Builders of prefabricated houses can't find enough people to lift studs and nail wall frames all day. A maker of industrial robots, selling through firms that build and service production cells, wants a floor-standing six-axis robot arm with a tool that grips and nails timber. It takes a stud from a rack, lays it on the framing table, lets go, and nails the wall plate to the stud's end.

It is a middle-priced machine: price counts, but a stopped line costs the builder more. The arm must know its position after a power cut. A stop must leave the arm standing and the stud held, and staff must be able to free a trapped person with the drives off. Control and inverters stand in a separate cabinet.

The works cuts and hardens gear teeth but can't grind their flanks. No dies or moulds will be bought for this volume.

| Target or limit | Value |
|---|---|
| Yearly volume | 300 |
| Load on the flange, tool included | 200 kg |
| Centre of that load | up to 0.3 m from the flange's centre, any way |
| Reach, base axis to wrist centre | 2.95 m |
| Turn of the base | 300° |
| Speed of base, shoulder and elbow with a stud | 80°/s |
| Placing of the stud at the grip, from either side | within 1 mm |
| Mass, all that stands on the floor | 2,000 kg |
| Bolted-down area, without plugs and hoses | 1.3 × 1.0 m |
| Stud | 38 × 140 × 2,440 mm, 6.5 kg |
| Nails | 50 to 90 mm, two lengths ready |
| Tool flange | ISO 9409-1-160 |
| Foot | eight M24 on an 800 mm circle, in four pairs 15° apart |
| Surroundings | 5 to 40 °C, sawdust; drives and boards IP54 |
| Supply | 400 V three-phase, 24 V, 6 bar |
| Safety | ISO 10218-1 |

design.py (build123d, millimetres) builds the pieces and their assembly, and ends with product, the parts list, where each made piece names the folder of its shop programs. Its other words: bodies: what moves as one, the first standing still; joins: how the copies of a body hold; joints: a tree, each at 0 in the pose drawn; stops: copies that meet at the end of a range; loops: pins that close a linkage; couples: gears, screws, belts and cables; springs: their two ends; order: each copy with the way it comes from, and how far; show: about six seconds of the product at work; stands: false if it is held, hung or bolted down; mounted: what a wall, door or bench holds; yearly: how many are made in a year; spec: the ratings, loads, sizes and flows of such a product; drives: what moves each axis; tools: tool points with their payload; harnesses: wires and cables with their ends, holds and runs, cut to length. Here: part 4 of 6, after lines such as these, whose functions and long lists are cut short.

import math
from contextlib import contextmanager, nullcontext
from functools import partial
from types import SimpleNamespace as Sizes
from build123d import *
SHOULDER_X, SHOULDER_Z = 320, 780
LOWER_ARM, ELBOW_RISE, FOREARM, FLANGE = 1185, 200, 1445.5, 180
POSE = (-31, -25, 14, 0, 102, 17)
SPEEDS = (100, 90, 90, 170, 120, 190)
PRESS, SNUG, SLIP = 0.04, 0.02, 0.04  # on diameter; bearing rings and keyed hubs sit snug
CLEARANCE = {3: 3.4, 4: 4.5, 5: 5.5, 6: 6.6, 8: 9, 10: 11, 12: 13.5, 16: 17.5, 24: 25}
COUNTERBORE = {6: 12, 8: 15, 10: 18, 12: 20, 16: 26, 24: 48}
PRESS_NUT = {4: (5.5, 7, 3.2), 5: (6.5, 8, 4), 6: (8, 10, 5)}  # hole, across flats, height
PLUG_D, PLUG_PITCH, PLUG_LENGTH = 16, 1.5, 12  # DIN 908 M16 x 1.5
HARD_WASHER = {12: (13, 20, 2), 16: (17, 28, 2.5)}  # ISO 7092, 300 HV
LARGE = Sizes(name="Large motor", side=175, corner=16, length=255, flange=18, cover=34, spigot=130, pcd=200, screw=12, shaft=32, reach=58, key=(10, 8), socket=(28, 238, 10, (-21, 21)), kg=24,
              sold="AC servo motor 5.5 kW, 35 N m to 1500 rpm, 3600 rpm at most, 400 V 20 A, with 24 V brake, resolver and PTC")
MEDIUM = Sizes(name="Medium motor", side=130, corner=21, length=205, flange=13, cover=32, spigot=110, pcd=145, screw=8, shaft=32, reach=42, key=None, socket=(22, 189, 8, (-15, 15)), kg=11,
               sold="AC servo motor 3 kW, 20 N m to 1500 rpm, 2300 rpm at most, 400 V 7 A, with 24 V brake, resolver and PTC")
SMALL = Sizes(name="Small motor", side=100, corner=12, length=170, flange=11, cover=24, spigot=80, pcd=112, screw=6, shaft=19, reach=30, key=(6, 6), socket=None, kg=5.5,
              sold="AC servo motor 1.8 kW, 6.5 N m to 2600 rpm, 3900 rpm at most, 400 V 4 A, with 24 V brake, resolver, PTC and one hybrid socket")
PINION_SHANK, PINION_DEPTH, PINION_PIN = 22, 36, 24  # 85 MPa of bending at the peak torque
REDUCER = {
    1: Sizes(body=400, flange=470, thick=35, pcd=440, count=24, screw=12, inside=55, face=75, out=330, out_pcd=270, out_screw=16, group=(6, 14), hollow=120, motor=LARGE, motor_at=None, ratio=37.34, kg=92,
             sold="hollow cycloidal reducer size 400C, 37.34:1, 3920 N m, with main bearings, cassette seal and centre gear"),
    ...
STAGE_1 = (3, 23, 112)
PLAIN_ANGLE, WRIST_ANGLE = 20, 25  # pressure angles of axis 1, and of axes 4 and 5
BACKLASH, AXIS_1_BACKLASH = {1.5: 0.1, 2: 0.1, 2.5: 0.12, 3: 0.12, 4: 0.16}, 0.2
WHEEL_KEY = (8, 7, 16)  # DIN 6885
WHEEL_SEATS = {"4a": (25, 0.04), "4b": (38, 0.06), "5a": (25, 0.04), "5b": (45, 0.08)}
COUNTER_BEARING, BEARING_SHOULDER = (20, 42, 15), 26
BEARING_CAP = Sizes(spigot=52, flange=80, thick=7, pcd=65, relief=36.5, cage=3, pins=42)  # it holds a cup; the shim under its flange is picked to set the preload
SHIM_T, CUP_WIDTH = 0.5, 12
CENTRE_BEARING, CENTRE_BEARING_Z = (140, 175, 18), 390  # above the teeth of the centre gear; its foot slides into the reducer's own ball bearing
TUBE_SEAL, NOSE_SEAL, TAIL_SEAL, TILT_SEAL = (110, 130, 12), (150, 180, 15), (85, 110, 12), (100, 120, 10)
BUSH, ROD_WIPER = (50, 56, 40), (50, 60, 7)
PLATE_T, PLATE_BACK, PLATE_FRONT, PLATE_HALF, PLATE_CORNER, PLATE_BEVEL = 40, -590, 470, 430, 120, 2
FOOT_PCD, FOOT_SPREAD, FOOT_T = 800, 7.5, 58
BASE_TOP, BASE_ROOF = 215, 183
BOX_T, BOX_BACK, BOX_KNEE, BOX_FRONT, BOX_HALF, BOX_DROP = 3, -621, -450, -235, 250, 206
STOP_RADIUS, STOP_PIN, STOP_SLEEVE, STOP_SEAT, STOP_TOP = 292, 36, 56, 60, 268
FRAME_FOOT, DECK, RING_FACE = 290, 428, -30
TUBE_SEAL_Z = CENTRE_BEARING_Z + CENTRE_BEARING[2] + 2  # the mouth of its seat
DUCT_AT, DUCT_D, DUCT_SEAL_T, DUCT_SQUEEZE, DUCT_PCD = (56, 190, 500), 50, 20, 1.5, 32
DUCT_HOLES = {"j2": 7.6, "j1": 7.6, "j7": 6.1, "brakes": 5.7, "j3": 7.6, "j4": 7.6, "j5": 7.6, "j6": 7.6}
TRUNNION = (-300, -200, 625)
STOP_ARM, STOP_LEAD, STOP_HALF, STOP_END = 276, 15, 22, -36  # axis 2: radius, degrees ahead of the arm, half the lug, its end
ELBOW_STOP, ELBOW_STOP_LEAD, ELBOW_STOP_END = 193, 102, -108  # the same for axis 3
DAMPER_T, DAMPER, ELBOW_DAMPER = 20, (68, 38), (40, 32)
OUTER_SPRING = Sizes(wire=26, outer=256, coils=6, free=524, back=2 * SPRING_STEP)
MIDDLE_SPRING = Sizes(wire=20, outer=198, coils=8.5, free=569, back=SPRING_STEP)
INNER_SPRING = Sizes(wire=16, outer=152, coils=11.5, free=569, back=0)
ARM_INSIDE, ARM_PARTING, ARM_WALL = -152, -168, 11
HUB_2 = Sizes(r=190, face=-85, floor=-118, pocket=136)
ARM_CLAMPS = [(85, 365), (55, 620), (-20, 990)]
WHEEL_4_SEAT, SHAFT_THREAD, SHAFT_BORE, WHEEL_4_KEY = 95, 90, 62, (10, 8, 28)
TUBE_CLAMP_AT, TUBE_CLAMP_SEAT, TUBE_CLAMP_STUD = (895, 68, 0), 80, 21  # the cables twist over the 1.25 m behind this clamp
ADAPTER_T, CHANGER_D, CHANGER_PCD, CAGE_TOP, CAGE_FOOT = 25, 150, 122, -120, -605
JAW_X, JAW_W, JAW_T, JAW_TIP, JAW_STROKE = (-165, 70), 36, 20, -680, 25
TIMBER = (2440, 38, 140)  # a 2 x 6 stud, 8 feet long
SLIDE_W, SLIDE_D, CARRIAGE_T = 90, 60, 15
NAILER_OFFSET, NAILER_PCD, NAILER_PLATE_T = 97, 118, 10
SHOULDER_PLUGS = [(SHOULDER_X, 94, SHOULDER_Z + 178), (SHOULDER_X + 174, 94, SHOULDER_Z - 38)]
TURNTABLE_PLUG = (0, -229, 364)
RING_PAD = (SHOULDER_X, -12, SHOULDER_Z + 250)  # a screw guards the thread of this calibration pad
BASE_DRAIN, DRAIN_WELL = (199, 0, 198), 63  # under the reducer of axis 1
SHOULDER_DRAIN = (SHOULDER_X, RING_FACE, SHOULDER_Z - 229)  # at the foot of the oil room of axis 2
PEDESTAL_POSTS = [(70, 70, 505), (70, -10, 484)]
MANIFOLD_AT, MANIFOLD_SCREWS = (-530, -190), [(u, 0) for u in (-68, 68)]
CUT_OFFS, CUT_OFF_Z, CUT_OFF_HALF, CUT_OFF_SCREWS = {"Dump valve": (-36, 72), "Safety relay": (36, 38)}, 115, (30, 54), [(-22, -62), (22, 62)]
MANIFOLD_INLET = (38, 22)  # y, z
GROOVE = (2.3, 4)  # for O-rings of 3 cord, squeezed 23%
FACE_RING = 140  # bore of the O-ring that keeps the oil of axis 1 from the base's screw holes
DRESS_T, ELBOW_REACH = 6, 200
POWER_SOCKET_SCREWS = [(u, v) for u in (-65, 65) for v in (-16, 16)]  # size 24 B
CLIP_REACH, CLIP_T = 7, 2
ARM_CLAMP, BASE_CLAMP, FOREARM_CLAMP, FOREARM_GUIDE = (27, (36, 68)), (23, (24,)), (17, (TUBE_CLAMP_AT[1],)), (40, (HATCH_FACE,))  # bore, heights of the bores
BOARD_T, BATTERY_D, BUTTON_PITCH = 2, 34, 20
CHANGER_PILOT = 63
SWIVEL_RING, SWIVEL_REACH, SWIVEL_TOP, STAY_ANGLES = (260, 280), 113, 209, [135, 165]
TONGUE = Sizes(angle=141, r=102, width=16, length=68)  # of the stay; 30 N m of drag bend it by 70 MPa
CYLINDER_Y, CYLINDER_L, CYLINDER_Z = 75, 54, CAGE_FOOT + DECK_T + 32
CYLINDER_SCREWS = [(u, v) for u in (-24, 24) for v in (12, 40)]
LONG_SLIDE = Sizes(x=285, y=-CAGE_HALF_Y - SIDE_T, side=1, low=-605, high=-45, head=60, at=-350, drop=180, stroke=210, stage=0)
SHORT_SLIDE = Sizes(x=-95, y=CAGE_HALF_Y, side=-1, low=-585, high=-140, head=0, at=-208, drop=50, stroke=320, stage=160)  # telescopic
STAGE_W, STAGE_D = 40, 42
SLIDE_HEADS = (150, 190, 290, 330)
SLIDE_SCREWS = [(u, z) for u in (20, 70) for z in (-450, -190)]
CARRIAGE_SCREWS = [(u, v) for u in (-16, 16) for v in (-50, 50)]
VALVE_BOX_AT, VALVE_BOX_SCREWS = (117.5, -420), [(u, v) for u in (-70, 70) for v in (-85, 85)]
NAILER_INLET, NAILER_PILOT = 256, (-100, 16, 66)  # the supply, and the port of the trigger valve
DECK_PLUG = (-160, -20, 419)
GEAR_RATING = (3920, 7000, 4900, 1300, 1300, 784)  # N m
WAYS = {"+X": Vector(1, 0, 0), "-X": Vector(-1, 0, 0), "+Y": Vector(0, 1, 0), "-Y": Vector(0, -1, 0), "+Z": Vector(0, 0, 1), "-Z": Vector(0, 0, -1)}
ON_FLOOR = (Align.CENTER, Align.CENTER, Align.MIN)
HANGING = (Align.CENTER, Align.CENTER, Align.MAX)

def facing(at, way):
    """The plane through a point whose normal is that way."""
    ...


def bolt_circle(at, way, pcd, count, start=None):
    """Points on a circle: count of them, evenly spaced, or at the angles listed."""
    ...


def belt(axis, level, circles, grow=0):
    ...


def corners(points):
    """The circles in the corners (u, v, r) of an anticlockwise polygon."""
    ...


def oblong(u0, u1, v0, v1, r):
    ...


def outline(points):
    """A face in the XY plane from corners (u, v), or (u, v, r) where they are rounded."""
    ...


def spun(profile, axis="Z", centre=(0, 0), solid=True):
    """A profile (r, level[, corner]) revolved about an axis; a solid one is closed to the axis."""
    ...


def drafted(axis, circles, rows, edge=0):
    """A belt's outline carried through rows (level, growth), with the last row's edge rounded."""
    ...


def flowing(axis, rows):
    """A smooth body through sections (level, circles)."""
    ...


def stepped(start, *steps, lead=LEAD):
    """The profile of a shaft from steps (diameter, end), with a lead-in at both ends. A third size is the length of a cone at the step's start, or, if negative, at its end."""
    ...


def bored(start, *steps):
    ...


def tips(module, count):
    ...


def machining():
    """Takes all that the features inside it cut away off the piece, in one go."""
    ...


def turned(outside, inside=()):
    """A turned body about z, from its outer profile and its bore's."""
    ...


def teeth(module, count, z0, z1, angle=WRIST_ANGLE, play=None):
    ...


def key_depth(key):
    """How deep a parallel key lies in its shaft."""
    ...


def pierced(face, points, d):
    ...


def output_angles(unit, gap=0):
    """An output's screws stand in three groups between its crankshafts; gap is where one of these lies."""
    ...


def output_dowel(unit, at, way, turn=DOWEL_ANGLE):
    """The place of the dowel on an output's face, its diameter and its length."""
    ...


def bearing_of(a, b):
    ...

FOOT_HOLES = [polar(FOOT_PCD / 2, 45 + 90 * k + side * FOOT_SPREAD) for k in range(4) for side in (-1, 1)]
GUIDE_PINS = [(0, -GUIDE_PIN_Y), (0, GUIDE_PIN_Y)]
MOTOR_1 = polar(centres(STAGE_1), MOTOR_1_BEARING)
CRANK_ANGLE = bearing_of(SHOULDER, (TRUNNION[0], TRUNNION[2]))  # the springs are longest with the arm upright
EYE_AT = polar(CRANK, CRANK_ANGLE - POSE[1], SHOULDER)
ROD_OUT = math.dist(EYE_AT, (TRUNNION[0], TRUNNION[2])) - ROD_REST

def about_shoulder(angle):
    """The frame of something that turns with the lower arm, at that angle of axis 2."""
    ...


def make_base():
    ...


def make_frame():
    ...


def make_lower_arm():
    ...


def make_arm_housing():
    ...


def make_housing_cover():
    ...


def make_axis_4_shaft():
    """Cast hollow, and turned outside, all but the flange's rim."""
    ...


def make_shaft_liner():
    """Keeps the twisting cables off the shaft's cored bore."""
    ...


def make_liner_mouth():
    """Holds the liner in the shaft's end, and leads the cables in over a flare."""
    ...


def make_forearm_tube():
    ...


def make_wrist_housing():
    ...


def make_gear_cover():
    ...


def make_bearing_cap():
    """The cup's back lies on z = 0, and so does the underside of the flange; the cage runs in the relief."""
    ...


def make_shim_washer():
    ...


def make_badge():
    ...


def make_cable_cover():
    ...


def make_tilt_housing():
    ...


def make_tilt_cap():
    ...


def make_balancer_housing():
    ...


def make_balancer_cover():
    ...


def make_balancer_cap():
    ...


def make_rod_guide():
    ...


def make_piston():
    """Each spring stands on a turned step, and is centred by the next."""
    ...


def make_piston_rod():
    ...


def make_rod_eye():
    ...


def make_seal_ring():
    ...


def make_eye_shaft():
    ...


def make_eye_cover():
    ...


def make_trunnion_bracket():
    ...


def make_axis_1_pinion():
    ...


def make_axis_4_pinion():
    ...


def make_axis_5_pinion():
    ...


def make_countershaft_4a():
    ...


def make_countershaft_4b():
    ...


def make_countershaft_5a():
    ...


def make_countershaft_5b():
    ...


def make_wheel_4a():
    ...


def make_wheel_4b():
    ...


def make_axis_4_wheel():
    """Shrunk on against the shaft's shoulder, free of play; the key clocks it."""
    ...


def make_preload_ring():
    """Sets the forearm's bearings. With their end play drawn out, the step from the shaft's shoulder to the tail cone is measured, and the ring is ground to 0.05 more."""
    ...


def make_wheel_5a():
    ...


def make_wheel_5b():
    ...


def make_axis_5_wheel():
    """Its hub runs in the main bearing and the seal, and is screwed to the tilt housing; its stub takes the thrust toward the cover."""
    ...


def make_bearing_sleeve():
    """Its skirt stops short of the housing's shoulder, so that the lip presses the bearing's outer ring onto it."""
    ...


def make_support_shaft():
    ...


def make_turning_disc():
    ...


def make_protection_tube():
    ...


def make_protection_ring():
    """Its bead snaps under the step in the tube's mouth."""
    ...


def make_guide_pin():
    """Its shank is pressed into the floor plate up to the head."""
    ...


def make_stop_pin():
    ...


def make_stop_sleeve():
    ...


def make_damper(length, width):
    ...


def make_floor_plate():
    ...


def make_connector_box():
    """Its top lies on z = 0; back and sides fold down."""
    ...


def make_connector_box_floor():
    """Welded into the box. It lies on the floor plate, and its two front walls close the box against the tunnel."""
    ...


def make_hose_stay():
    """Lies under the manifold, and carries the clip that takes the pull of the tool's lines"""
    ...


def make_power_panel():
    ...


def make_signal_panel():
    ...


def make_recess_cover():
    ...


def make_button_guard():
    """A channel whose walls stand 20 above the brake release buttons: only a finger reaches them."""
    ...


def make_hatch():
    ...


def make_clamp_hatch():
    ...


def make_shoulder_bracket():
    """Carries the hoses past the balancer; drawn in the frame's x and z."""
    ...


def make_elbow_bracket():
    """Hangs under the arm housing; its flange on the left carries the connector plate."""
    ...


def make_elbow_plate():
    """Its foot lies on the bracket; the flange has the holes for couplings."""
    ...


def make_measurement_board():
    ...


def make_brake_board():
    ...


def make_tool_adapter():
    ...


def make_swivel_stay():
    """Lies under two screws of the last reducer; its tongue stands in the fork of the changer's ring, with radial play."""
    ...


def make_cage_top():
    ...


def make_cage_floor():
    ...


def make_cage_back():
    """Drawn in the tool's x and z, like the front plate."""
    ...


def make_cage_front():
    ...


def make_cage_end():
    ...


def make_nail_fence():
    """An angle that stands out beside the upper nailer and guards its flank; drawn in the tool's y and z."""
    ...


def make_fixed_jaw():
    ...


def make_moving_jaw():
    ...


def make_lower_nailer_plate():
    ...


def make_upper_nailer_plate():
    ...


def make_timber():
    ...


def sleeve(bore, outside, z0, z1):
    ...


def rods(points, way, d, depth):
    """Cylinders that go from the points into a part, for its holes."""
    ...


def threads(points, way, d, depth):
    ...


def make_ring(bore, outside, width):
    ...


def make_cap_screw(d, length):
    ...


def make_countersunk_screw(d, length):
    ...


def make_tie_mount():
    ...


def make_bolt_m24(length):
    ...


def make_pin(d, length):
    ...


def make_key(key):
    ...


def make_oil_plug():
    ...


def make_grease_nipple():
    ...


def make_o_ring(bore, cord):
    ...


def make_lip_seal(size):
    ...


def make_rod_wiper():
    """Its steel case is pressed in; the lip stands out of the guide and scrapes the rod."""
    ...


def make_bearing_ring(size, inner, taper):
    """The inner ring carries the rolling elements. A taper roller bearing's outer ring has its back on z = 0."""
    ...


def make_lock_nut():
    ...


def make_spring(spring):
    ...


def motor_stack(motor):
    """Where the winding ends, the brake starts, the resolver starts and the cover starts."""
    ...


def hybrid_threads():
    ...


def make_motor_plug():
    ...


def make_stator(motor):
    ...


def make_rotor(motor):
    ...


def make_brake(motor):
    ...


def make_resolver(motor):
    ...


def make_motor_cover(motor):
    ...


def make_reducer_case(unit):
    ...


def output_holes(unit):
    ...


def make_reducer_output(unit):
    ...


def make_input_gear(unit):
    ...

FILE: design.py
def make_centre_gear():
    unit, (module, _, count) = REDUCER[1], STAGE_1
    foot, low, shoulder = unit.inside - 25.95, DECK - LARGE.reach - 8 - FRAME_FOOT, CENTRE_BEARING_Z - FRAME_FOOT
    top = shoulder + CENTRE_BEARING[2]
    with BuildPart() as gear, machining():
        turned(stepped(foot, (unit.hollow + 30, low), (tips(module, count), low + 26),
                       (CENTRE_BEARING[0] + 10, shoulder), (CENTRE_BEARING[0] + SNUG, top), lead=0.5), bored(foot, (unit.hollow, top)))
        teeth(module, count, low, low + 26, PLAIN_ANGLE, AXIS_1_BACKLASH)
    return gear.part


def make_p_clip(d):
    """A rubber-lined clip with its screw on the origin; the bundle runs along y at -x."""
    r = d / 2 + 3
    with BuildPart() as clip:
        with BuildSketch(Plane.XZ):
            with Locations((-r - CLIP_REACH, r)):
                Circle(r)
                Circle(d / 2, mode=Mode.SUBTRACT)
            with Locations((7.5, 0)):
                Rectangle(r + CLIP_REACH + 7.5, CLIP_T, align=(Align.MAX, Align.MIN))
        extrude(amount=7.5, both=True)
        Cylinder(3.2, 2 * CLIP_T, mode=Mode.SUBTRACT)
    return clip.part


def make_post_clamp(d, rises, stud=0):
    """Each ring hinges open at its slit and latches by hand, so no plug has to pass it. The foot has two threads, or two pointed studs."""
    with BuildPart() as clamp:
        Box(20, 54, 10, align=ON_FLOOR)
        with BuildSketch(Plane.XZ):
            Rectangle(12, rises[-1], align=(Align.CENTER, Align.MIN))
            with Locations(*[(0, rise) for rise in rises]):
                Circle(d / 2 + 4)
                Circle(d / 2, mode=Mode.SUBTRACT)
                Rectangle(d, 0.5, align=(Align.MIN, Align.CENTER), mode=Mode.SUBTRACT)
        extrude(amount=10, both=True)
        if stud:
            add([spun([(1.5, -stud), (3, 2 - stud), (3, 0)], "Z", (0, y)) for y in (-20, 20)])
        else:
            add(rods([(0, -20, 0), (0, 20, 0)], "-Z", 6, 10), mode=Mode.SUBTRACT)
    return clamp.part


def duct_holes():
    return zip(DUCT_HOLES.items(), bolt_circle((0, 0, DUCT_SEAL_T / 2), "+Z", DUCT_PCD, len(DUCT_HOLES)))


def make_duct_seal():
    """The duct squeezes it onto the cables, and shuts the slit to each hole; its collar stops on z = 0."""
    r = DUCT_D / 2 + DUCT_SQUEEZE
    with BuildPart() as plug:
        add(spun([(r + 3, -3), (r + 3, 0), (r, 0), (r, DUCT_SEAL_T - 5), (r - 2.5, DUCT_SEAL_T)]))
        for (_, d), centre in duct_holes():
            with Locations(centre):
                Cylinder(d / 2, 2 * DUCT_SEAL_T, mode=Mode.SUBTRACT)
    return plug.part


def make_standoff(d, length):
    with BuildPart() as post:
        with BuildSketch():
            RegularPolygon({3: 2.75, 6: 5}[d], 6, major_radius=False)
        extrude(amount=length)
        Cylinder(d / 2, d + 3, align=HANGING)
        add(rods([(0, 0, length)], "+Z", d, d + 4), mode=Mode.SUBTRACT)
    return post.part

def make_manifold():
    with BuildPart() as block:
        add(drafted("Z", oblong(-58, 58, -22, 22, 4), [(0, 0), (44, 0)], 3))
        with BuildSketch():
            RectangleRounded(154, 40, 6)
            with Locations(*MANIFOLD_SCREWS):
                Circle(CLEARANCE[6] / 2, mode=Mode.SUBTRACT)
        extrude(amount=5)
        add(rods([(x, *MANIFOLD_INLET) for x in (0, *(inlet for inlet, _ in CUT_OFFS.values()))], "+Y", 20, 16))  # bus, air and supply
    return block.part


def cut_off_body(depth):
    """Its back on z = 0 and its outlet toward -y. The cell's supply and the cabinet's two stop channels, with their feedback, plug into its front."""
    u, v = CUT_OFF_HALF
    add(Solid.extrude(pierced(Face(belt("Z", 0, oblong(-u, u, -v - 16, v + 16, 5))), CUT_OFF_SCREWS, CLEARANCE[5]), (0, 0, 4)))
    add(drafted("Z", oblong(-u, u, -v, v, 5), [(4, 0), (depth, 0)], 3))
    add([Pos(0, y) * sleeve(d - 4, d, depth, depth + 13) for y, d in ((-28, 12), (28, 20))])


def make_dump_valve():
    depth, end = CUT_OFFS["Dump valve"][1], CUT_OFF_HALF[1]
    with BuildPart() as valve:
        cut_off_body(depth)
        add(spun([(9, end), (9, end + 8), (14, end + 8), (14, end + 44, 3)], "Y", (0, depth / 2)))  # the exhaust's silencer
    return valve.part


def make_safety_relay():
    with BuildPart() as relay:
        cut_off_body(CUT_OFFS["Safety relay"][1])
    return relay.part


def make_coupling():
    with BuildPart() as coupling:
        add(spun([(8, -16), (8, 0), (11, 0), (11, 7), (9, 8), (9, 20)]))
    return coupling.part


def make_press_nut(d):
    hole, flats, height = PRESS_NUT[d]
    with BuildPart() as nut:
        with BuildSketch():
            RegularPolygon(flats / 2, 6, major_radius=False)
        extrude(amount=height)
        Cylinder((hole + PRESS) / 2, 2, align=HANGING)
        Cylinder(d / 2, 4 * height, mode=Mode.SUBTRACT)
    return nut.part


def make_nut(d, flats, height):
    with BuildPart() as nut:
        with BuildSketch():
            RegularPolygon(flats / 2, 6, major_radius=False)
            Circle(d / 2, mode=Mode.SUBTRACT)
        extrude(amount=height)
    return nut.part


def make_battery():
    with BuildPart() as pack:
        Cylinder(BATTERY_D / 2, 62)
        fillet(pack.edges().filter_by(GeomType.CIRCLE), 2)
    return pack.part


def make_button_cap():
    """A rubber cap that snaps into the cover and presses a switch on the board, 1.5 behind its stem."""
    with BuildPart() as cap:
        add(spun([(3, -11.5), (3, -2), (8, -2), (8, 0), (7, 0), (7, BOX_T), (9, BOX_T), (9, BOX_T + 3, 2)]))
    return cap.part


def make_power_socket():
    with BuildPart() as socket:
        with BuildSketch():
            RectangleRounded(140, 44, 4)
        extrude(amount=4)
        with BuildSketch():
            RectangleRounded(120, 43, 6)
        extrude(amount=29)
        with BuildSketch(Plane.XY.offset(29)):
            RectangleRounded(110, 35, 3)
        extrude(amount=-14, mode=Mode.SUBTRACT)
        Box(104, 34, 12, align=HANGING)
        add(rods([(*p, 4) for p in POWER_SOCKET_SCREWS], "+Z", CLEARANCE[4], 4), mode=Mode.SUBTRACT)
    return socket.part


def make_signal_socket():
    with BuildPart() as socket:
        with BuildSketch():
            RectangleRounded(38, 38, 4)
            with PolarLocations(20, 4, 45):
                Circle(CLEARANCE[4] / 2, mode=Mode.SUBTRACT)
        extrude(amount=4)
        add([sleeve(19, 26, 4, 24), *rods([(0, 0, 0)], "+Z", 20, 12)])
    return socket.part


def make_lamp():
    with BuildPart() as lamp:
        add(spun([(4, -9), (4, 0), (12, 0), (12, 34), (10, 35), (10, 56, 7)]))
    return lamp.part


def make_tool_changer():
    """Its waist takes the swivel ring"""
    low, high = CAGE_TOP, -ADAPTER_T
    r, pilot, (upper, lower) = CHANGER_D / 2, CHANGER_PILOT / 2 - SLIP / 2, (FLANGE - x for x in SWIVEL_RING)
    with BuildPart() as changer:
        add(spun([(pilot, low - 6), (pilot, low), (r, low, 2), (r, lower), (r - 3, lower), (r - 3, upper), (r, upper), (r, high, 2), (pilot, high), (pilot, high + 6)]))
        screws = bolt_circle((0, 0, high), "+Z", CHANGER_PCD, 6, 0)
        add(rods(screws, "+Z", CLEARANCE[10], 20) + rods([p - (0, 0, 20) for p in screws], "+Z", COUNTERBORE[10], high - low), mode=Mode.SUBTRACT)
        add(rods(bolt_circle((0, 0, low), "+Z", CHANGER_PCD, 6), "-Z", 10, 19), mode=Mode.SUBTRACT)
    return changer.part


def make_swivel_ring():
    """The changer's ring with its air and signal modules; its fork keeps it, and the hoses, from turning with axis 6"""
    r, top, (x0, x1) = CHANGER_D / 2, SWIVEL_TOP, SWIVEL_RING
    with BuildPart() as ring:
        add(facing((0, 0, 0), "+X") * sleeve(2 * (r - 3 + SLIP), 2 * (r + 4), x0 + SLIP, x1 - SLIP))
        add([drafted("X", oblong(y, y + SWIVEL_REACH - r - 1, -35, 35, 5), [(top, 0), (x1 - 2, 0)]) for y in (r + 1, -SWIVEL_REACH)])
        gap, tip = TONGUE.width / 2 + 0.3, TONGUE.r + DRESS_T
        fork = outline([(r + 3, -gap - 5), (tip, -gap - 5, 2), (tip, -gap), (TONGUE.r - 2, -gap), (TONGUE.r - 2, gap), (tip, gap), (tip, gap + 5, 2), (r + 14, 44), (r - 8, 44), (r + 3, 20)])
        add(facing((top, 0, 0), "-X") * (Rot(0, 0, TONGUE.angle) * Solid.extrude(fork, (0, 0, -8))))
    return ring.part


def make_jaw_cylinder():
    """A guided compact cylinder: its foot on z = 0, its front on y = 0, its rods toward -y."""
    with BuildPart() as body:
        with BuildSketch(Plane.XZ):
            with Locations((0, 32)):
                RectangleRounded(68, 64, 5)
                with GridLocations(68, 22, 2, 2):
                    Rectangle(8, 5, mode=Mode.SUBTRACT)  # grooves for the jaw switches
        extrude(amount=-CYLINDER_L)
        add(rods([(0, 0, 32)], "-Y", 20.1, 8) + rods([(0, 8, 32)], "-Y", 40.1, JAW_STROKE + 10), mode=Mode.SUBTRACT)
        add(rods([(u, 0, 54) for u in (-22, 22)], "-Y", 10.1, CYLINDER_L), mode=Mode.SUBTRACT)
        add(rods([(*p, 0) for p in CYLINDER_SCREWS], "-Z", 8, 13), mode=Mode.SUBTRACT)
    return body.part


def make_jaw_piston():
    """Drawn as it grips the board, 3 short of the end of its stroke."""
    face = TIMBER[1] / 2 + JAW_T - CYLINDER_Y
    with BuildPart() as piston:
        with Locations((0, face + 6, 33)):
            Box(62, 12, 60)
        add(spun([(10, face + 11), (10, 11), (20, 11), (20, 21)], "Y", (0, 32)))
        add([spun([(5, face + 11), (5, face + 12 + CYLINDER_L)], "Y", (u, 54)) for u in (-22, 22)])
        add(rods([(0, face, 32 + v) for v in (-16, 16)], "-Y", 8, 12), mode=Mode.SUBTRACT)
    return piston.part


def slide_bar(x0, x1, width, z0, z1):
    return Solid.make_box(x1 - x0, width, z1 - z0, Plane((x0, -(SLIDE_D + width) / 2, z0)))


def carriage_track(slide):
    ends = slide.at - slide.stroke - 40, slide.at + 40
    return [slide_bar(-8, 0, 20.1, *ends), slide_bar(-28.05, -7.95, 30.1, *ends)]


def stage_bars(slide, play=0, travel=0):
    """The middle stage of a telescopic slide and the nut on its back; with play and travel, their room in its body."""
    top = slide.high - 12
    return [slide_bar(-STAGE_W - play, 0, STAGE_D - 6 + 2 * play, slide.low, top), slide_bar(-STAGE_W - play, 8 - STAGE_W + play, STAGE_D + 2 * play, slide.low, top),
            slide_bar(-STAGE_W - 16 - play, -STAGE_W, 20 + 2 * play, top - 60 - travel, top)]


def make_slide_stage(slide):
    with BuildPart() as stage:
        add(stage_bars(slide))
        add(carriage_track(slide), mode=Mode.SUBTRACT)
        if slide.side < 0:
            mirror(about=Plane.YZ, mode=Mode.REPLACE)
    return stage.part


def make_slide(slide):
    """A screw slide with its motor on top: carriage face on x = 0 toward +x, mounting face on y = 0 toward +y."""
    with BuildPart() as body:
        with BuildSketch(Plane.XY.offset(slide.low)):
            with Locations((-SLIDE_W / 2, -SLIDE_D / 2)):
                RectangleRounded(SLIDE_W, SLIDE_D, 5)
            with Locations((-25, -SLIDE_D), (-65, -SLIDE_D)):
                Rectangle(6, 8, mode=Mode.SUBTRACT)
        extrude(amount=slide.high - slide.low)
        if slide.head:
            add(drafted("Z", oblong(-SLIDE_W - 6, 8, -SLIDE_D - 6, 6, 6), [(slide.high - slide.head, 0), (slide.high, 0)], 3))
        add(stage_bars(slide, 0.05, slide.stage) if slide.stage else carriage_track(slide), mode=Mode.SUBTRACT)
        add(rods([(-u, 0, z) for u, z in SLIDE_SCREWS], "+Y", 8, 12), mode=Mode.SUBTRACT)
        add(rods([(-12, -SLIDE_D - 4, slide.low + rise) for rise in SLIDE_HEADS], "-Y", 9, 4))  # heads of the screws of its limit switches
        if slide.side < 0:
            mirror(about=Plane.YZ, mode=Mode.REPLACE)
    return body.part


def make_carriage():
    with BuildPart() as carriage:
        add([Solid.make_box(CARRIAGE_T - 0.5, SLIDE_D - 4, 120, Plane((0.5, 2 - SLIDE_D / 2, -60))), Solid.make_box(9, 20, 80, Plane((-8, -10, -40))), Solid.make_box(20, 30, 80, Plane((-28, -15, -40)))])
        add(rods([(CARRIAGE_T, *p) for p in CARRIAGE_SCREWS], "+X", 8, 13), mode=Mode.SUBTRACT)
    return carriage.part


def make_nailer_body():
    """A coil nailer: its head's face on x = 0, its nose toward -x, its handle up."""
    with BuildPart() as body:
        add(flowing("X", [(x, oblong(-w, w, -w, h, r)) for x, w, h, r in ((-135, 30, 34, 24), (-110, 42, 46, 28), (-60, 44, 50, 26), (-25, 49, 49, 14))]))
        add(drafted("X", oblong(-50, 50, -50, 50, 10), [(-26, 0), (0, 0)]))
        add(spun([(34, 30), (30, 62), (22, 84), (16, 84), (16, 190), (21, 190), (31, 204, 6), (31, 240, 5), (8, 242), (8, NAILER_INLET)], "Z", (-58, 0)))
        x, y, z = NAILER_PILOT
        add(drafted("Y", oblong(x - 10, x + 24, z - 26, z + 10, 5), [(-y, 0), (y, 0)]))  # the trigger valve
        add(rods(bolt_circle((0, 0, 0), "+X", NAILER_PCD, 4), "+X", 8, 14) + rods([(0, 0, 0)], "+X", 70, 12) + rods([(-135, 0, 0)], "-X", 30, 15), mode=Mode.SUBTRACT)
    return body.part


def make_nailer_cap():
    with BuildPart() as cap:
        add(spun([(35, -10), (35, 0), (45, 0), (45, 24, 8), (30, 36, 4), (14, 37), (12, 42)], "X"))
        rib = Pos(0, 0, -1.5) * Solid.extrude(outline([(20, 10), (40, 10), (39, 31, 4), (27, 43), (20, 43)]), (0, 0, 3))
        add([Rot(45 * k, 0, 0) * rib for k in range(8)])
    return cap.part


def make_nailer_grip():
    with BuildPart() as grip:
        add(spun([(16, 84), (21, 84), (19, 130, 100), (21, 190), (16, 190)], "Z", (-58, 0), solid=False))
    return grip.part


def make_nailer_magazine():
    with BuildPart() as magazine:
        add(spun([(8, -255), (10, -205), (17, -200), (22, -135), (15, -135), (15, -121)], "X"))
        add(drafted("Y", corners([(-205, 4, 4), (-140, 4, 4), (-125, 130, 4), (-190, 130, 4)]), [(-14, 0), (14, 0)]))
        add(Pos(-150, 0, 160) * Rot(0, 15, 0) * spun([(20, -46), (24, -42), (52, -40, 6), (52, 36, 6)], "X"))
        add([Pos(-150, 0, 160) * Rot(0, 15, 0) * Rot(60 * k, 0, 0) * Solid.make_box(5, 3, 92, Plane((-44, -1.5, -46))) for k in range(3)])  # ribs of its lid
    return magazine.part


def make_valve_box():
    """Its back on z = 0; the lid has rows of round vents."""
    with BuildPart() as box:
        add(drafted("Z", oblong(-62, 62, -115, 115, 12), [(0, 0), (78, -2)], 8))
        with BuildSketch():
            RectangleRounded(156, 200, 5)
            with Locations(*VALVE_BOX_SCREWS):
                Circle(CLEARANCE[6] / 2, mode=Mode.SUBTRACT)
        extrude(amount=4)
        with Locations((0, 0, 78)), GridLocations(24, 22, 4, 9):
            Cylinder(6.5, 8, mode=Mode.SUBTRACT)
        with Locations(*[(x, 0, z) for x in (-62, 62) for z in (16, 28, 40)]):
            Box(6, 190, 6, mode=Mode.SUBTRACT)  # between the ribs of its sides
    return box.part


# ================================================================ list of pieces
PAINT, BLACK, DARK, STEEL, ZINC, ALU = "#d6d2c6 paint", "black paint", "#3c3f40 paint", "ground steel", "zinc steel", "aluminium"
IRON, CAST_ALU, BAR_ALU, GEAR_STEEL, MILD = "ductile iron", "aluminium A356", "aluminium 6061-T6", "case-hardening steel 16MnCr5", "mild steel S235"
MAKERS, PIECES = {}, {}


def made(material, finish, *makers, **words):
    for maker in makers:
        folder = maker.__name__.removeprefix("make_")
        name = folder.replace("_", " ").capitalize()
        MAKERS[name], PIECES[name] = maker, {"folder": folder, "material": material, "finish": finish, **words}


def bought(name, sold_as, maker, *sizes, **words):
    MAKERS[name], PIECES[name] = partial(maker, *sizes), {"bought": sold_as, **words}
    return name


def make_outer_spring():
    return make_spring(OUTER_SPRING)


def make_middle_spring():
    return make_spring(MIDDLE_SPRING)


def make_inner_spring():
    return make_spring(INNER_SPRING)


made(IRON, PAINT, make_base, make_frame, make_lower_arm, make_arm_housing, make_axis_4_shaft, make_forearm_tube, make_tilt_housing, make_balancer_housing)
made(IRON, "blackened steel", make_piston)
made(CAST_ALU, PAINT, make_housing_cover, make_wrist_housing, make_gear_cover, make_cable_cover, make_tilt_cap)
made(GEAR_STEEL, STEEL, make_axis_1_pinion, make_axis_4_pinion, make_axis_5_pinion, make_countershaft_4a, make_countershaft_4b, make_countershaft_5a, make_countershaft_5b,
     make_wheel_4a, make_wheel_4b, make_wheel_5a, make_wheel_5b, make_axis_4_wheel, make_axis_5_wheel)
made("alloy steel 42CrMo4", "chrome", make_piston_rod)
made("alloy steel 42CrMo4", STEEL, make_eye_shaft)
made("steel C45", "blackened steel", make_turning_disc, make_bearing_sleeve, make_support_shaft, make_guide_pin, make_seal_ring, make_eye_cover, make_protection_tube)
made("stainless steel 304", STEEL, make_shim_washer)
made("steel C45", STEEL, make_preload_ring)
made("aluminium 5052-H32", PAINT, make_badge)
made("alloy steel 42CrMo4", "blackened steel", make_stop_pin)
made("steel C45", PAINT, make_rod_guide, make_bearing_cap)
made(IRON, PAINT, make_rod_eye, make_trunnion_bracket)
made(MILD, BLACK, make_floor_plate)
made(MILD, PAINT, make_balancer_cover, make_connector_box, make_connector_box_floor, make_hose_stay, make_power_panel, make_signal_panel, make_recess_cover, make_button_guard)
made(MILD, DARK, make_hatch, make_clamp_hatch, make_shoulder_bracket, make_elbow_bracket)
made(MILD, ZINC, make_elbow_plate, make_nail_fence, make_swivel_stay)
made("steel C45", ZINC, make_fixed_jaw, make_moving_jaw)
made(BAR_ALU, PAINT, make_balancer_cap)
made(BAR_ALU, ALU, make_tool_adapter, make_cage_top, make_cage_floor, make_cage_back, make_cage_front, make_cage_end, make_lower_nailer_plate, make_upper_nailer_plate)
made("acetal (POM)", "black plastic", make_protection_ring, make_shaft_liner, make_liner_mouth)
made("spring steel", "blackened steel", make_outer_spring, make_middle_spring, make_inner_spring)
made("FR4", "green", make_measurement_board, make_brake_board)
bought("Timber", "planed pine stud 38 x 140 x 2440", make_timber, material="pine", finish="pine", grams=6500, prop=True)

for motor in (LARGE, MEDIUM, SMALL):
    for part, maker, material, finish, share in (("stator", make_stator, "steel", PAINT, 620), ("rotor", make_rotor, "steel", STEEL, 230), ("brake", make_brake, "steel", "blackened steel", 100),
                                                 ("resolver", make_resolver, "steel", "copper", 20), ("cover", make_motor_cover, "aluminium", PAINT, 30)):
        bought(f"{motor.name} {part}", motor.sold, maker, motor, material=material, finish=finish, grams=share * motor.kg)
PIECES["Small motor stator"]["threads"] = threads(*hybrid_threads())
bought("Motor plug", "hooded hybrid servo plug, 4 poles of 630 V 10 A and 12 signal poles, keyed, with cable clamp", make_motor_plug, material="zinc", finish="nickel", grams=60)
for number, unit in REDUCER.items():
    bought(f"Reducer {number} case", unit.sold, make_reducer_case, unit, material="steel", finish=PAINT, grams=380 * unit.kg)
    bought(f"Reducer {number} output", unit.sold, make_reducer_output, unit, material="steel", finish=STEEL, grams=(500 if unit.hollow else 600) * unit.kg, threads=threads(*output_holes(unit)))
    bought(f"Reducer {number} input gear", unit.sold, *([make_centre_gear] if unit.hollow else [make_input_gear, unit]), material="steel", finish=STEEL, grams=(120 if unit.hollow else 16 if unit.kg < 60 else 8) * unit.kg)
bought("Foot bolt", "ISO4017 M24x100", make_bolt_m24, 100)
bought("Piston bolt", "ISO4017 M24x70", make_bolt_m24, 70)
bought("Washer M24", "ISO7089 M24", make_ring, 25, 44, 4)
for d, washer in HARD_WASHER.items():
    bought(f"Washer M{d}", f"hardened washer ISO 7092, {d}, 300 HV", make_ring, *washer, material="steel", finish="blackened steel", grams=round(d**3 / 550))
bought("Countersunk screw M5x16", "ISO10642 M5x16", make_countersunk_screw, 5, 16)
bought("Countersunk screw M6x20", "ISO10642 M6x20", make_countersunk_screw, 6, 20)
bought("Tie mount", "cable tie mount 34 x 40 for an M6 screw", make_tie_mount, material="PA6", finish="black plastic", grams=10)
bought("Lock nut", "self-locking shaft nut KMK 18, M90 x 2", make_lock_nut, material="steel", finish=STEEL, grams=560, threads=[{"male": False, "d": SHAFT_THREAD, "pitch": 2, "from": [0, 0, 0], "to": [0, 0, 16]}])
bought("Oil plug", "screw plug DIN908 M16x1.5 with captive sealing ring", make_oil_plug, material=MILD, finish=ZINC, grams=22, threads=[{"male": True, "d": PLUG_D, "pitch": PLUG_PITCH, "from": [0, 0, 0], "to": [0, 0, -PLUG_LENGTH]}])
bought("Grease nipple", "grease nipple DIN 71412 A M6", make_grease_nipple, material="steel", finish=ZINC, grams=3, threads=[{"male": True, "d": 6, "pitch": 1, "from": [0, 0, 0], "to": [0, 0, -5.5]}])
bought("Bush", "self-lubricating bronze bush 50 x 56 x 40", make_ring, BUSH[0], BUSH[1] + PRESS, BUSH[2], material="sintered bronze", finish="bronze", grams=150)
bought("Rod wiper", "steel-cased rod wiper 50 x 60 x 7/10, nbr", make_rod_wiper, material="rubber", finish="black rubber", grams=18)
bought("Wheel key", "parallel key DIN 6885 A 8 x 7 x 16", make_key, WHEEL_KEY, material="steel C45", finish=STEEL, grams=6)
bought("Axis 4 key", "parallel key DIN 6885 A 10 x 8 x 28", make_key, WHEEL_4_KEY, material="steel C45", finish=STEEL, grams=19)
bought("Stop sleeve", "polyurethane buffer sleeve 56 x 35.4 x 54", make_stop_sleeve, material="rubber", finish="black rubber", grams=95)
for name, pad in (("Damper", DAMPER), ("Elbow damper", ELBOW_DAMPER)):
    bought(name, "polyurethane buffer pad {} x {} x {}, 95 Shore A".format(*pad, DAMPER_T), make_damper, *pad, material="rubber", finish="black rubber", grams=round(0.0012 * math.prod(pad) * DAMPER_T))
for name, sold_as, sizes in (("Arm clamp", "hinged twin cable clamp 27", ARM_CLAMP), ("Base clamp", "hinged cable clamp 23", BASE_CLAMP), ("Forearm guide", "hinged cable guide ring 40 on a post", FOREARM_GUIDE)):
    bought(name, f"{sold_as}, rubber-lined, two M6 threads", make_post_clamp, *sizes, material="aluminium", finish=ALU, grams=70, threads=threads([(0, -20, 0), (0, 20, 0)], "-Z", 6, 10))
bought("Forearm clamp", "hinged cable clamp 17 on a post, rubber-lined, two M6 studs", make_post_clamp, *FOREARM_CLAMP, TUBE_CLAMP_STUD, material="aluminium", finish=ALU, grams=80,
       threads=[{**thread, "male": True} for thread in threads([(0, -20, 0), (0, 20, 0)], "+Z", 6, TUBE_CLAMP_STUD - 2)])
bought("Nut M6", "ISO4032 M6", make_nut, 6, 10, 5.2)
bought("Washer M6", "ISO7089 M6", make_ring, 6.4, 12, 1.6)
bought("Duct seal", "split multi-cable grommet 50 x 20, eight slit holes, EPDM, IP65", make_duct_seal, material="rubber", finish="black rubber", grams=45)
bought("Battery", "lithium battery 3.6 V 17 Ah, size D, primary, with fuse and lead", make_battery, material="steel", finish="blue plastic", grams=95)
bought("Button cap", "rubber push-button cap 14, travel 3.5", make_button_cap, material="rubber", finish="black rubber", grams=3)
bought("Power socket", "heavy-duty modular bulkhead socket size 24 B, 500 V, 12 poles of 40 A, 14 of 16 A, and earth", make_power_socket, material="aluminium", finish="grey paint", grams=290)
bought("Signal socket", "M23 flange socket, 6 poles", make_signal_socket, material="zinc", finish="nickel", grams=60)
bought("Lamp", "signal lamp 24 V 1 W, amber, M8 stud", make_lamp, material="PC", finish="#d9b23a plastic", grams=30, threads=[{"male": True, "d": 8, "pitch": 1.25, "from": [0, 0, 0], "to": [0, 0, -9]}])
CHANGER = "swivel tool changer 250 kg, master and tool side, with rotary union for three air ways and slip ring for four poles of 10 A"
bought("Tool changer", CHANGER, make_tool_changer, material="aluminium", finish=BLACK, grams=4800,
       threads=threads(bolt_circle((0, 0, CAGE_TOP), "+Z", CHANGER_PCD, 6), "-Z", 10, 19))
bought("Swivel ring", CHANGER, make_swivel_ring, material="aluminium", finish=BLACK, grams=1100)
JAW_CYLINDER = "guided compact air cylinder 40 x 25, 6 bar, with check valves and two switches"
bought("Jaw cylinder", JAW_CYLINDER, make_jaw_cylinder, material="aluminium", finish=ALU, grams=480, threads=threads([(*p, 0) for p in CYLINDER_SCREWS], "-Z", 8, 13))
bought("Jaw piston", JAW_CYLINDER, make_jaw_piston, material="steel", finish=STEEL, grams=280, threads=threads([(0, TIMBER[1] / 2 + JAW_T - CYLINDER_Y, 32 + v) for v in (-16, 16)], "-Y", 8, 12))
for label, slide in (("Long", LONG_SLIDE), ("Short", SHORT_SLIDE)):
    sold_as = f"{'telescopic ' * bool(slide.stage)}electric linear actuator slide with ball screw, {slide.high - slide.low} long, stroke {slide.stroke + slide.stage}, 24 V 3 A, 400 N, with brake"
    if slide.stage:
        bought(f"{label} slide stage", sold_as, make_slide_stage, slide, material="aluminium", finish=ALU, grams=1100)
    bought(f"{label} slide", sold_as, make_slide, slide, material="aluminium", finish=ALU, grams=8 * (slide.high - slide.low), threads=threads([(-slide.side * u, 0, z) for u, z in SLIDE_SCREWS], "+Y", 8, 12))
    bought(f"{label} slide carriage", sold_as, make_carriage, material="aluminium", finish=ALU, grams=450, threads=threads([(CARRIAGE_T, *p) for p in CARRIAGE_SCREWS], "+X", 8, 13))
NAILER = "pneumatic coil nailer 50 to 90 mm, 6 bar, fired by a pilot line to its trigger valve"
NAILER_PARTS = [bought("Nailer body", NAILER, make_nailer_body, material="aluminium", finish="#b8201c paint", grams=2000, threads=threads(bolt_circle((0, 0, 0), "+X", NAILER_PCD, 4), "+X", 8, 14)),
                bought("Nailer cap", NAILER, make_nailer_cap, material="aluminium", finish="grey paint", grams=350),
                bought("Nailer grip", NAILER, make_nailer_grip, material="TPE", finish="grey plastic", grams=55),
                bought("Nailer magazine", NAILER, make_nailer_magazine, material="PA6", finish="black plastic", grams=1200)]
bought("Valve box", "valve terminal with fieldbus node and two slide drivers, 24 V, in a ribbed housing", make_valve_box, material="PA6", finish="black plastic", grams=2100)


# ================================================================ assembly
# Screws of the drives and links are class 12.9; all screws, and the piston rod's thread, go in with thread locker, which also seals them.
# The two gear covers, their bearing caps and the hub of axis 5 lie on flange sealant;
# these films, and the sealant of the dry covers and round the connector box, are not drawn
BASE = Pos(0, 0, PLATE_T) * Rot(0, 0, 180)
FRAME = BASE * Rot(0, 0, POSE[0])
ARM = FRAME * about_shoulder(POSE[1])
HOUSING = ARM * Pos(0, 0, LOWER_ARM) * Rot(0, POSE[2], 0)
FORE = HOUSING * Pos(0, 0, ELBOW_RISE) * Rot(POSE[3], 0, 0)
WRIST = FORE * Pos(FOREARM, 0, 0)
TILT = WRIST * Rot(0, POSE[4], 0)
DISC = TILT * Pos(FLANGE, 0, 0) * Rot(POSE[5], 0, 0)
TOOL = DISC * facing((0, 0, 0), "-X").location * Rot(0, 0, 180)
BARREL_AT = FRAME * Pos(*TRUNNION) * Rot(0, -bearing_of((TRUNNION[0], TRUNNION[2]), EYE_AT), 0)
ROD = BARREL_AT * Pos(ROD_OUT, 0, 0)
PLACES, BODIES, JOINS, JOINTS, COUPLES, DRIVES, STOPS, CUPS, STEPS = {}, {"base": []}, [], [], [], [], [], [], [[]]


def on(link, at=(0, 0, 0), way="+Z", turn=0):
    """A place on a link, with its z that way."""
    return link * facing(at, way).location * Rot(0, 0, turn)


def point(place, at=(0, 0, 0)):
    return [round(v, 4) for v in (place * Pos(Vector(at))).position]


def direction(place, way="+Z"):
    return [round(v, 7) for v in (place * Pos(WAYS[way] if isinstance(way, str) else Vector(way).normalized())).position - place.position]


def copy(name, body, place):
    PLACES.setdefault(name, []).append(place)
    BODIES.setdefault(body, []).append(f"{name}-{len(PLACES[name])}")
    return BODIES[body][-1]


def put(copies, place=None, way="+Z", travel=100):
    STEPS[-1].append({"put": list(copies), **({"from": direction(place, way), "travel": travel} if STEPS[-1] and any("put" in s for s in STEPS[-1]) else {})})


def fit(name, body, place, way="+Z", travel=100, press=None):
    """Puts one copy in from that way of its own frame."""
    new = copy(name, body, place)
    put([new], place, way, travel)
    if press:
        JOINS.append([new, press, "press"])
    return new


def fit_by_path(name, body, place, link, *moves):
    """The moves lead from its place outward, in the link's frame."""
    new = copy(name, body, place)
    STEPS[-1].append({"put": [new], "path": [list(Vector(point(link, move)) - link.position) for move in moves]})
    return new


def fit_all(name, body, link, points, way, travel=60):
    new = [copy(name, body, on(link, p, way)) for p in points]
    put(new, link, way, travel)
    return new


@contextmanager
def aside(name, place, way, travel):
    """What is fitted inside it is built on the bench, and then put in as one."""
    STEPS.append([])
    yield
    steps = STEPS.pop()
    STEPS[-1].append({"group": name, "steps": steps})
    put(["@" + name], place, way, travel)


def screws(d, length, body, link, points, way, travel=0):
    return fit_all(bought(f"Screw M{d}x{length}", f"ISO4762 M{d}x{length}", make_cap_screw, d, length), body, link, points, way, travel or length + 5)


def dowels(d, length, body, link, points, way, into):
    for pin in fit_all(bought(f"Dowel {d}x{length}", f"ISO2338 {d}x{length}", make_pin, d, length), body, link, points, way, length + 5):
        JOINS.append([pin, into, "press"])


def bearing_rings(kind, size, grams, place, outer, inner):
    """outer and inner: the body of each ring, and the copy that it is pressed into or onto."""
    name, taper, rings = "Bearing {}x{}x{}".format(*size), "taper" in kind, []
    for ring, (body, mate), share in (("outer", outer, 0.4), ("inner", inner, 0.6)):
        piece = bought(f"{name} {ring} ring", "{}, {} x {} x {}".format(kind, *size), make_bearing_ring, size, ring == "inner", taper, material="bearing steel 100Cr6", finish=STEEL, grams=share * grams)
        rings.append(copy(piece, body, place))
        if mate:
            JOINS.append([rings[-1], mate, "press"])
    return rings


def bearing(kind, size, grams, place, outer, inner, travel=60):
    put(bearing_rings(kind, size, grams, place, outer, inner), place, "+Z", travel)


def cover_bearing(face, body, inner):
    """The cone of a taper roller bearing is pressed onto a shaft's end; its cup is kept for the next bearing cap."""
    place = face * Pos(0, 0, -COUNTER_BEARING[2])
    cup, cone = bearing_rings("taper roller bearing 32004", COUNTER_BEARING, 100, place, (body, f"Bearing cap-{len(CUPS) + 1}"), inner)
    CUPS.append(cup)
    put([cone], place, "-Z", 30)


def bearing_cap(body, link, face, way):
    """Goes in from outside once the cover is on, so that the shaft's end play can be measured and the shim changed."""
    back = on(link, Vector(face) + WAYS[way] * COUNTER_BEARING[2], way)
    fit("Shim washer", body, back * Pos(0, 0, -SHIM_T), travel=30)
    fitted = len(PLACES.get("Bearing cap", []))
    with aside(f"bearing cap {fitted + 1}", back, "+Z", 40):
        fit("Bearing cap", body, back)
        put([CUPS[fitted]], back, "-Z", 30)
    fit_all("Countersunk screw M6x20", body, back, bolt_circle((0, 0, BEARING_CAP.thick - 0.18), "+Z", BEARING_CAP.pcd, 3), "+Z", 30)


def hub_screws(unit, length, at, gap=0):
    """Hold the lower arm on a reducer's output, on hardened washers."""
    d, seats = unit.out_screw, bolt_circle(at, "+Y", unit.out_pcd, output_angles(unit, gap))
    fit_all(f"Washer M{d}", "lower arm", ARM, seats, "-Y", 20)
    screws(d, length, "lower arm", ARM, [p - (0, HARD_WASHER[d][2], 0) for p in seats], "-Y")


def seal(size, body, place, into, way="-Z"):
    name = bought("Seal {}x{}".format(*size), "rotary shaft seal {} x {} x {}, nbr".format(*size), make_lip_seal, size, material="rubber", finish="black rubber", grams=size[0])
    fit(name, body, place, way, 60, press=into)


def o_ring(d, body, place, way):
    bore = round(d - 2 * GROOVE[0], 1)
    fit(bought(f"O-ring {d}", f"ORING {bore}x3", make_o_ring, bore, 3), body, place, way, 120)


def hinge(name, parent, body, place, **words):
    JOINTS.append({"name": name, "type": "hinge", "on": parent, "moves": body, "at": point(place), "axis": direction(place), **words})


def meshed(stage, wheel_at, wheel_turn, pinion_at):
    """How far a pinion is turned so that it meshes with its wheel."""
    line = bearing_of(wheel_at, pinion_at)
    return line + 180 + ((line - wheel_turn) * stage[2] + 180) / stage[1]


def geared(stage, follower, pinion, driver, wheel):
    COUPLES.append({"follows": follower, "drive": driver, "ratio": -stage[2] / stage[1], "between": [pinion, wheel]})


def fit_motor(axis, motor, body, place, socket_turn, length, rated, ratio, rotor_turn=0, pinion=None):
    """A motor with its O-ring, and its pinion or its reducer's input gear, which go on at the bench; rated is its own torque, and 85% of it reaches the joint."""
    case, shaft, rotor_body = place * Rot(0, 0, socket_turn), place * Rot(0, 0, rotor_turn), f"rotor {axis}"
    with aside(f"motor {axis}", place, "+Z", 330):
        stator, *others = [copy(f"{motor.name} {part}", body, case) for part in ("stator", "brake", "resolver", "cover")]
        rotor = copy(f"{motor.name} rotor", rotor_body, shaft)
        put([stator, rotor, *others])
        o_ring(motor.spigot, body, place * Pos(0, 0, -3 - GROOVE[1] / 2), "-Z")
        if pinion and motor.key:
            fit(pinion, rotor_body, shaft * Pos(0, 0, -motor.reach - 10), "-Z", 70, press=rotor)
        elif pinion:
            fit(pinion, rotor_body, on(shaft, (0, 0, -motor.reach), "-Z"), "+Z", 40, press=rotor)
            dowels(5, motor.shaft, rotor_body, shaft, [(-motor.shaft / 2, 0, PINION_PIN - motor.reach)], "+X", rotor)
        else:
            fit(f"Reducer {axis} input gear", rotor_body, shaft * Pos(0, 0, -REDUCER[axis].motor_at), "-Z", 70, press=rotor)
    screws(motor.screw, length, body, place, bolt_circle((0, 0, motor.flange), "+Z", motor.pcd, 4), "+Z")
    hinge(rotor_body, body, rotor_body, place)
    torque = min(round(0.85 * rated * ratio), GEAR_RATING[axis - 1])
    DRIVES.append({"joint": f"axis {axis}", "by": [stator, rotor], "rated": torque, "peak": round(2.4 * torque), "speed": SPEEDS[axis - 1], "brake": True})
    if motor.socket:
        _, z, proud, places = motor.socket
        SOCKETS[axis] = [(others[-1] if z > motor_stack(motor)[-1] else stator, case, (motor.side / 2 + proud, y, z), "+X") for y in places]

def fit_reducer(axis, case_body, case_at, out_body, out_at, length, sense, left_open=()):
    unit, name = REDUCER[axis], f"Reducer {axis}"
    angles = [a for k in range(unit.count) if (a := 360 * (k + 0.5) / unit.count) not in left_open]
    gear_body = "centre gear" if unit.hollow else f"rotor {axis}"
    if unit.hollow:  # the centre gear comes loose, and takes its bearing under the bench press; the outer ring bears a standing load, and slides into the frame
        with aside(gear_body, case_at, "-Z", 200):
            gear = fit(f"{name} input gear", gear_body, case_at)
            bearing("ball bearing 61828", CENTRE_BEARING, 850, case_at * Pos(0, 0, CENTRE_BEARING_Z - FRAME_FOOT), (case_body, None), (gear_body, gear))
    with aside(name.lower(), case_at, "-Z", 200):
        parts = [copy(f"{name} case", case_body, case_at), copy(f"{name} output", out_body, out_at)]
        put(parts)
        o_ring(unit.body, case_body, case_at * Pos(0, 0, 5 + GROOVE[1] / 2), "+Z")
        (dowel,), d, long = output_dowel(unit, (0, 0, -unit.face), "+Z")
        dowels(d, long, out_body, out_at, [dowel + (0, 0, long / 2)], "-Z", parts[1])
    screws(unit.screw, length, case_body, case_at, bolt_circle((0, 0, -unit.thick), "+Z", unit.pcd, angles), "-Z")
    COUPLES.append({"follows": gear_body, "drive": f"axis {axis}", "ratio": sense * unit.ratio, "between": [f"{name} input gear-1", parts[1]], "unit": True})


def fit_countershaft(label, parent, housing, place, seat_at, wheel_faces, from_way, cover_at=None):
    """A countershaft takes its key, wheel and cones under the bench press, and is set into the cup in the housing's floor.

    The second shaft's wheel has to pass the first shaft's end, whose cone is warmed and slid on afterwards.
    """
    body, shaft, floor = f"countershaft {label}", f"Countershaft {label}-1", on(place, (0, 0, seat_at + COUNTER_BEARING[2]), "-Z")
    cup, cone = bearing_rings("taper roller bearing 32004", COUNTER_BEARING, 100, floor, (parent, housing), (body, shaft))
    put([cup], floor, "+Z", 120)
    with aside(body, place, "-Z", 140):
        fit(f"Countershaft {label}", body, place)
        fit("Wheel key", body, on(place, (sum(WHEEL_SEATS[label]) / 2 - key_depth(WHEEL_KEY), 0, sum(wheel_faces) / 2), "+X", 90), travel=40, press=shaft)
        fit(f"Wheel {label}", body, place, from_way, 60, press=shaft)
        put([cone], floor, "-Z", 30)
        if cover_at:
            cover_bearing(place * Pos(0, 0, cover_at), parent, (body, shaft))
    hinge(body, parent, body, place)


def product_of(stages):
    return math.prod(wheel / pinion for _, pinion, wheel in stages)


def build_turret():
    unit = REDUCER[1]
    fit("Floor plate", "base", BASE * Pos(0, 0, -PLATE_T))
    for pin in GUIDE_PINS:
        fit("Guide pin", "base", BASE * Pos(*pin), travel=40, press="Floor plate-1")
    with aside("turret", BASE, "+Z", 100):
        fit("Frame", "frame", FRAME)
        clip("deck", 23, "frame", FRAME, PEDESTAL_POSTS[0], "-X", (0, 0.6, 0.8), post=40, travel=100)
        seal(TUBE_SEAL, "frame", on(FRAME, (0, 0, TUBE_SEAL_Z + TUBE_SEAL[2] + 1), "-Z"), "Frame-1", "+Z")
        fit_reducer(1, "frame", FRAME * Pos(0, 0, FRAME_FOOT), "base", BASE * Pos(0, 0, FRAME_FOOT), 55, 1)
        pin = FRAME * Pos(STOP_RADIUS, 0, FRAME_FOOT)
        with aside("stop pin", pin, "-Z", 80):
            fit("Stop pin", "frame", pin, press="Frame-1")
            fit("Stop sleeve", "frame", pin, travel=120, press="Stop pin-1")
        fit(bought("O-ring of the base", f"ORING {FACE_RING}x3", make_o_ring, FACE_RING, 3), "base", BASE * Pos(0, 0, BASE_TOP + GROOVE[0] / 2), "-Z", 20)
        with aside("base", BASE, "-Z", 260):
            fit("Base", "base", BASE)
            fit("Protection tube", "base", BASE, press="Base-1")
            fit_all("Oil plug", "base", BASE, [BASE_DRAIN], "+X", 30)
        screws(16, 60, "base", BASE, bolt_circle((0, 0, BASE_ROOF), "+Z", unit.out_pcd, output_angles(unit)), "-Z")
    for hole in FOOT_HOLES:
        fit("Washer M24", "base", BASE * Pos(*hole, FOOT_T))
        fit("Foot bolt", "base", BASE * Pos(*hole, FOOT_T + 4), travel=110)
    JOINS.append([fit("Protection ring", "base", BASE * Pos(0, 0, DECK + 6), travel=40), "Protection tube-1", "snap"])
    clip("pedestal", 17, "frame", FRAME, PEDESTAL_POSTS[1], "-X", (0, 1, 0))
    fit_motor(1, LARGE, "frame", FRAME * Pos(*MOTOR_1, DECK), 0, 35, 35, unit.ratio * product_of([STAGE_1]), meshed(STAGE_1, (0, 0), 0, MOTOR_1), "Axis 1 pinion")
    hinge("centre gear", "frame", "centre gear", FRAME * Pos(0, 0, FRAME_FOOT + unit.inside - 16))
    geared(STAGE_1, "rotor 1", "Axis 1 pinion-1", "centre gear", "Reducer 1 input gear-1")
    fit_all("Oil plug", "frame", FRAME, [DECK_PLUG], "+Z", 30)
    fit_all("Oil plug", "frame", FRAME, [TURNTABLE_PLUG], "-Y", 30)


def build_shoulder():
    unit, case = REDUCER[2], on(FRAME, (SHOULDER_X, RING_FACE, SHOULDER_Z), "+Y")
    fit_reducer(2, "frame", case, "lower arm", on(ARM, (0, RING_FACE, 0), "+Y", -CRANK_ANGLE), 55, 1)
    fit_motor(2, LARGE, "frame", case * Pos(0, 0, unit.motor_at), 180, 35, 35, unit.ratio)
    fit_all("Oil plug", "frame", FRAME, SHOULDER_PLUGS, "+Y", 40)
    fit_all("Oil plug", "frame", FRAME, [SHOULDER_DRAIN], "-Y", 40)
    screws(10, 20, "frame", FRAME, [RING_PAD], "+Z")
    with aside("lower arm", ARM, "-Y", 120):
        fit("Lower arm", "lower arm", ARM)
        for x, z in ARM_CLAMPS:  # each goes in by the nearer pocket
            run = -z if z < LOWER_ARM / 2 else LOWER_ARM - z
            fit_by_path("Arm clamp", "lower arm", on(ARM, (x, ARM_INSIDE - ARM_WALL, z), "-Y"), ARM, (0, -25, 0), (30 - x, 0, run), (0, -200, 0))
            screws(6, 20, "lower arm", ARM, [(x, ARM_INSIDE, z + v * 20) for v in (-1, 1)], "+Y")
        for side, way in ((1, "+X"), (-1, "-X")):
            JOINS.append([fit("Damper", "lower arm", on(ARM * Rot(0, STOP_LEAD, 0), (side * STOP_HALF, STOP_END - 2 - DAMPER[1] / 2, STOP_ARM), way), travel=20), "Lower arm-1", "glue"])
            pad = on(ARM * Pos(0, 0, LOWER_ARM) * Rot(0, ELBOW_STOP_LEAD, 0), (side * STOP_HALF, ELBOW_STOP_END - 2 - ELBOW_DAMPER[1] / 2, ELBOW_STOP), way)
            JOINS.append([fit("Elbow damper", "lower arm", pad, travel=20), "Lower arm-1", "glue"])
    hub_screws(unit, 60, (0, HUB_2.floor, 0), -CRANK_ANGLE)
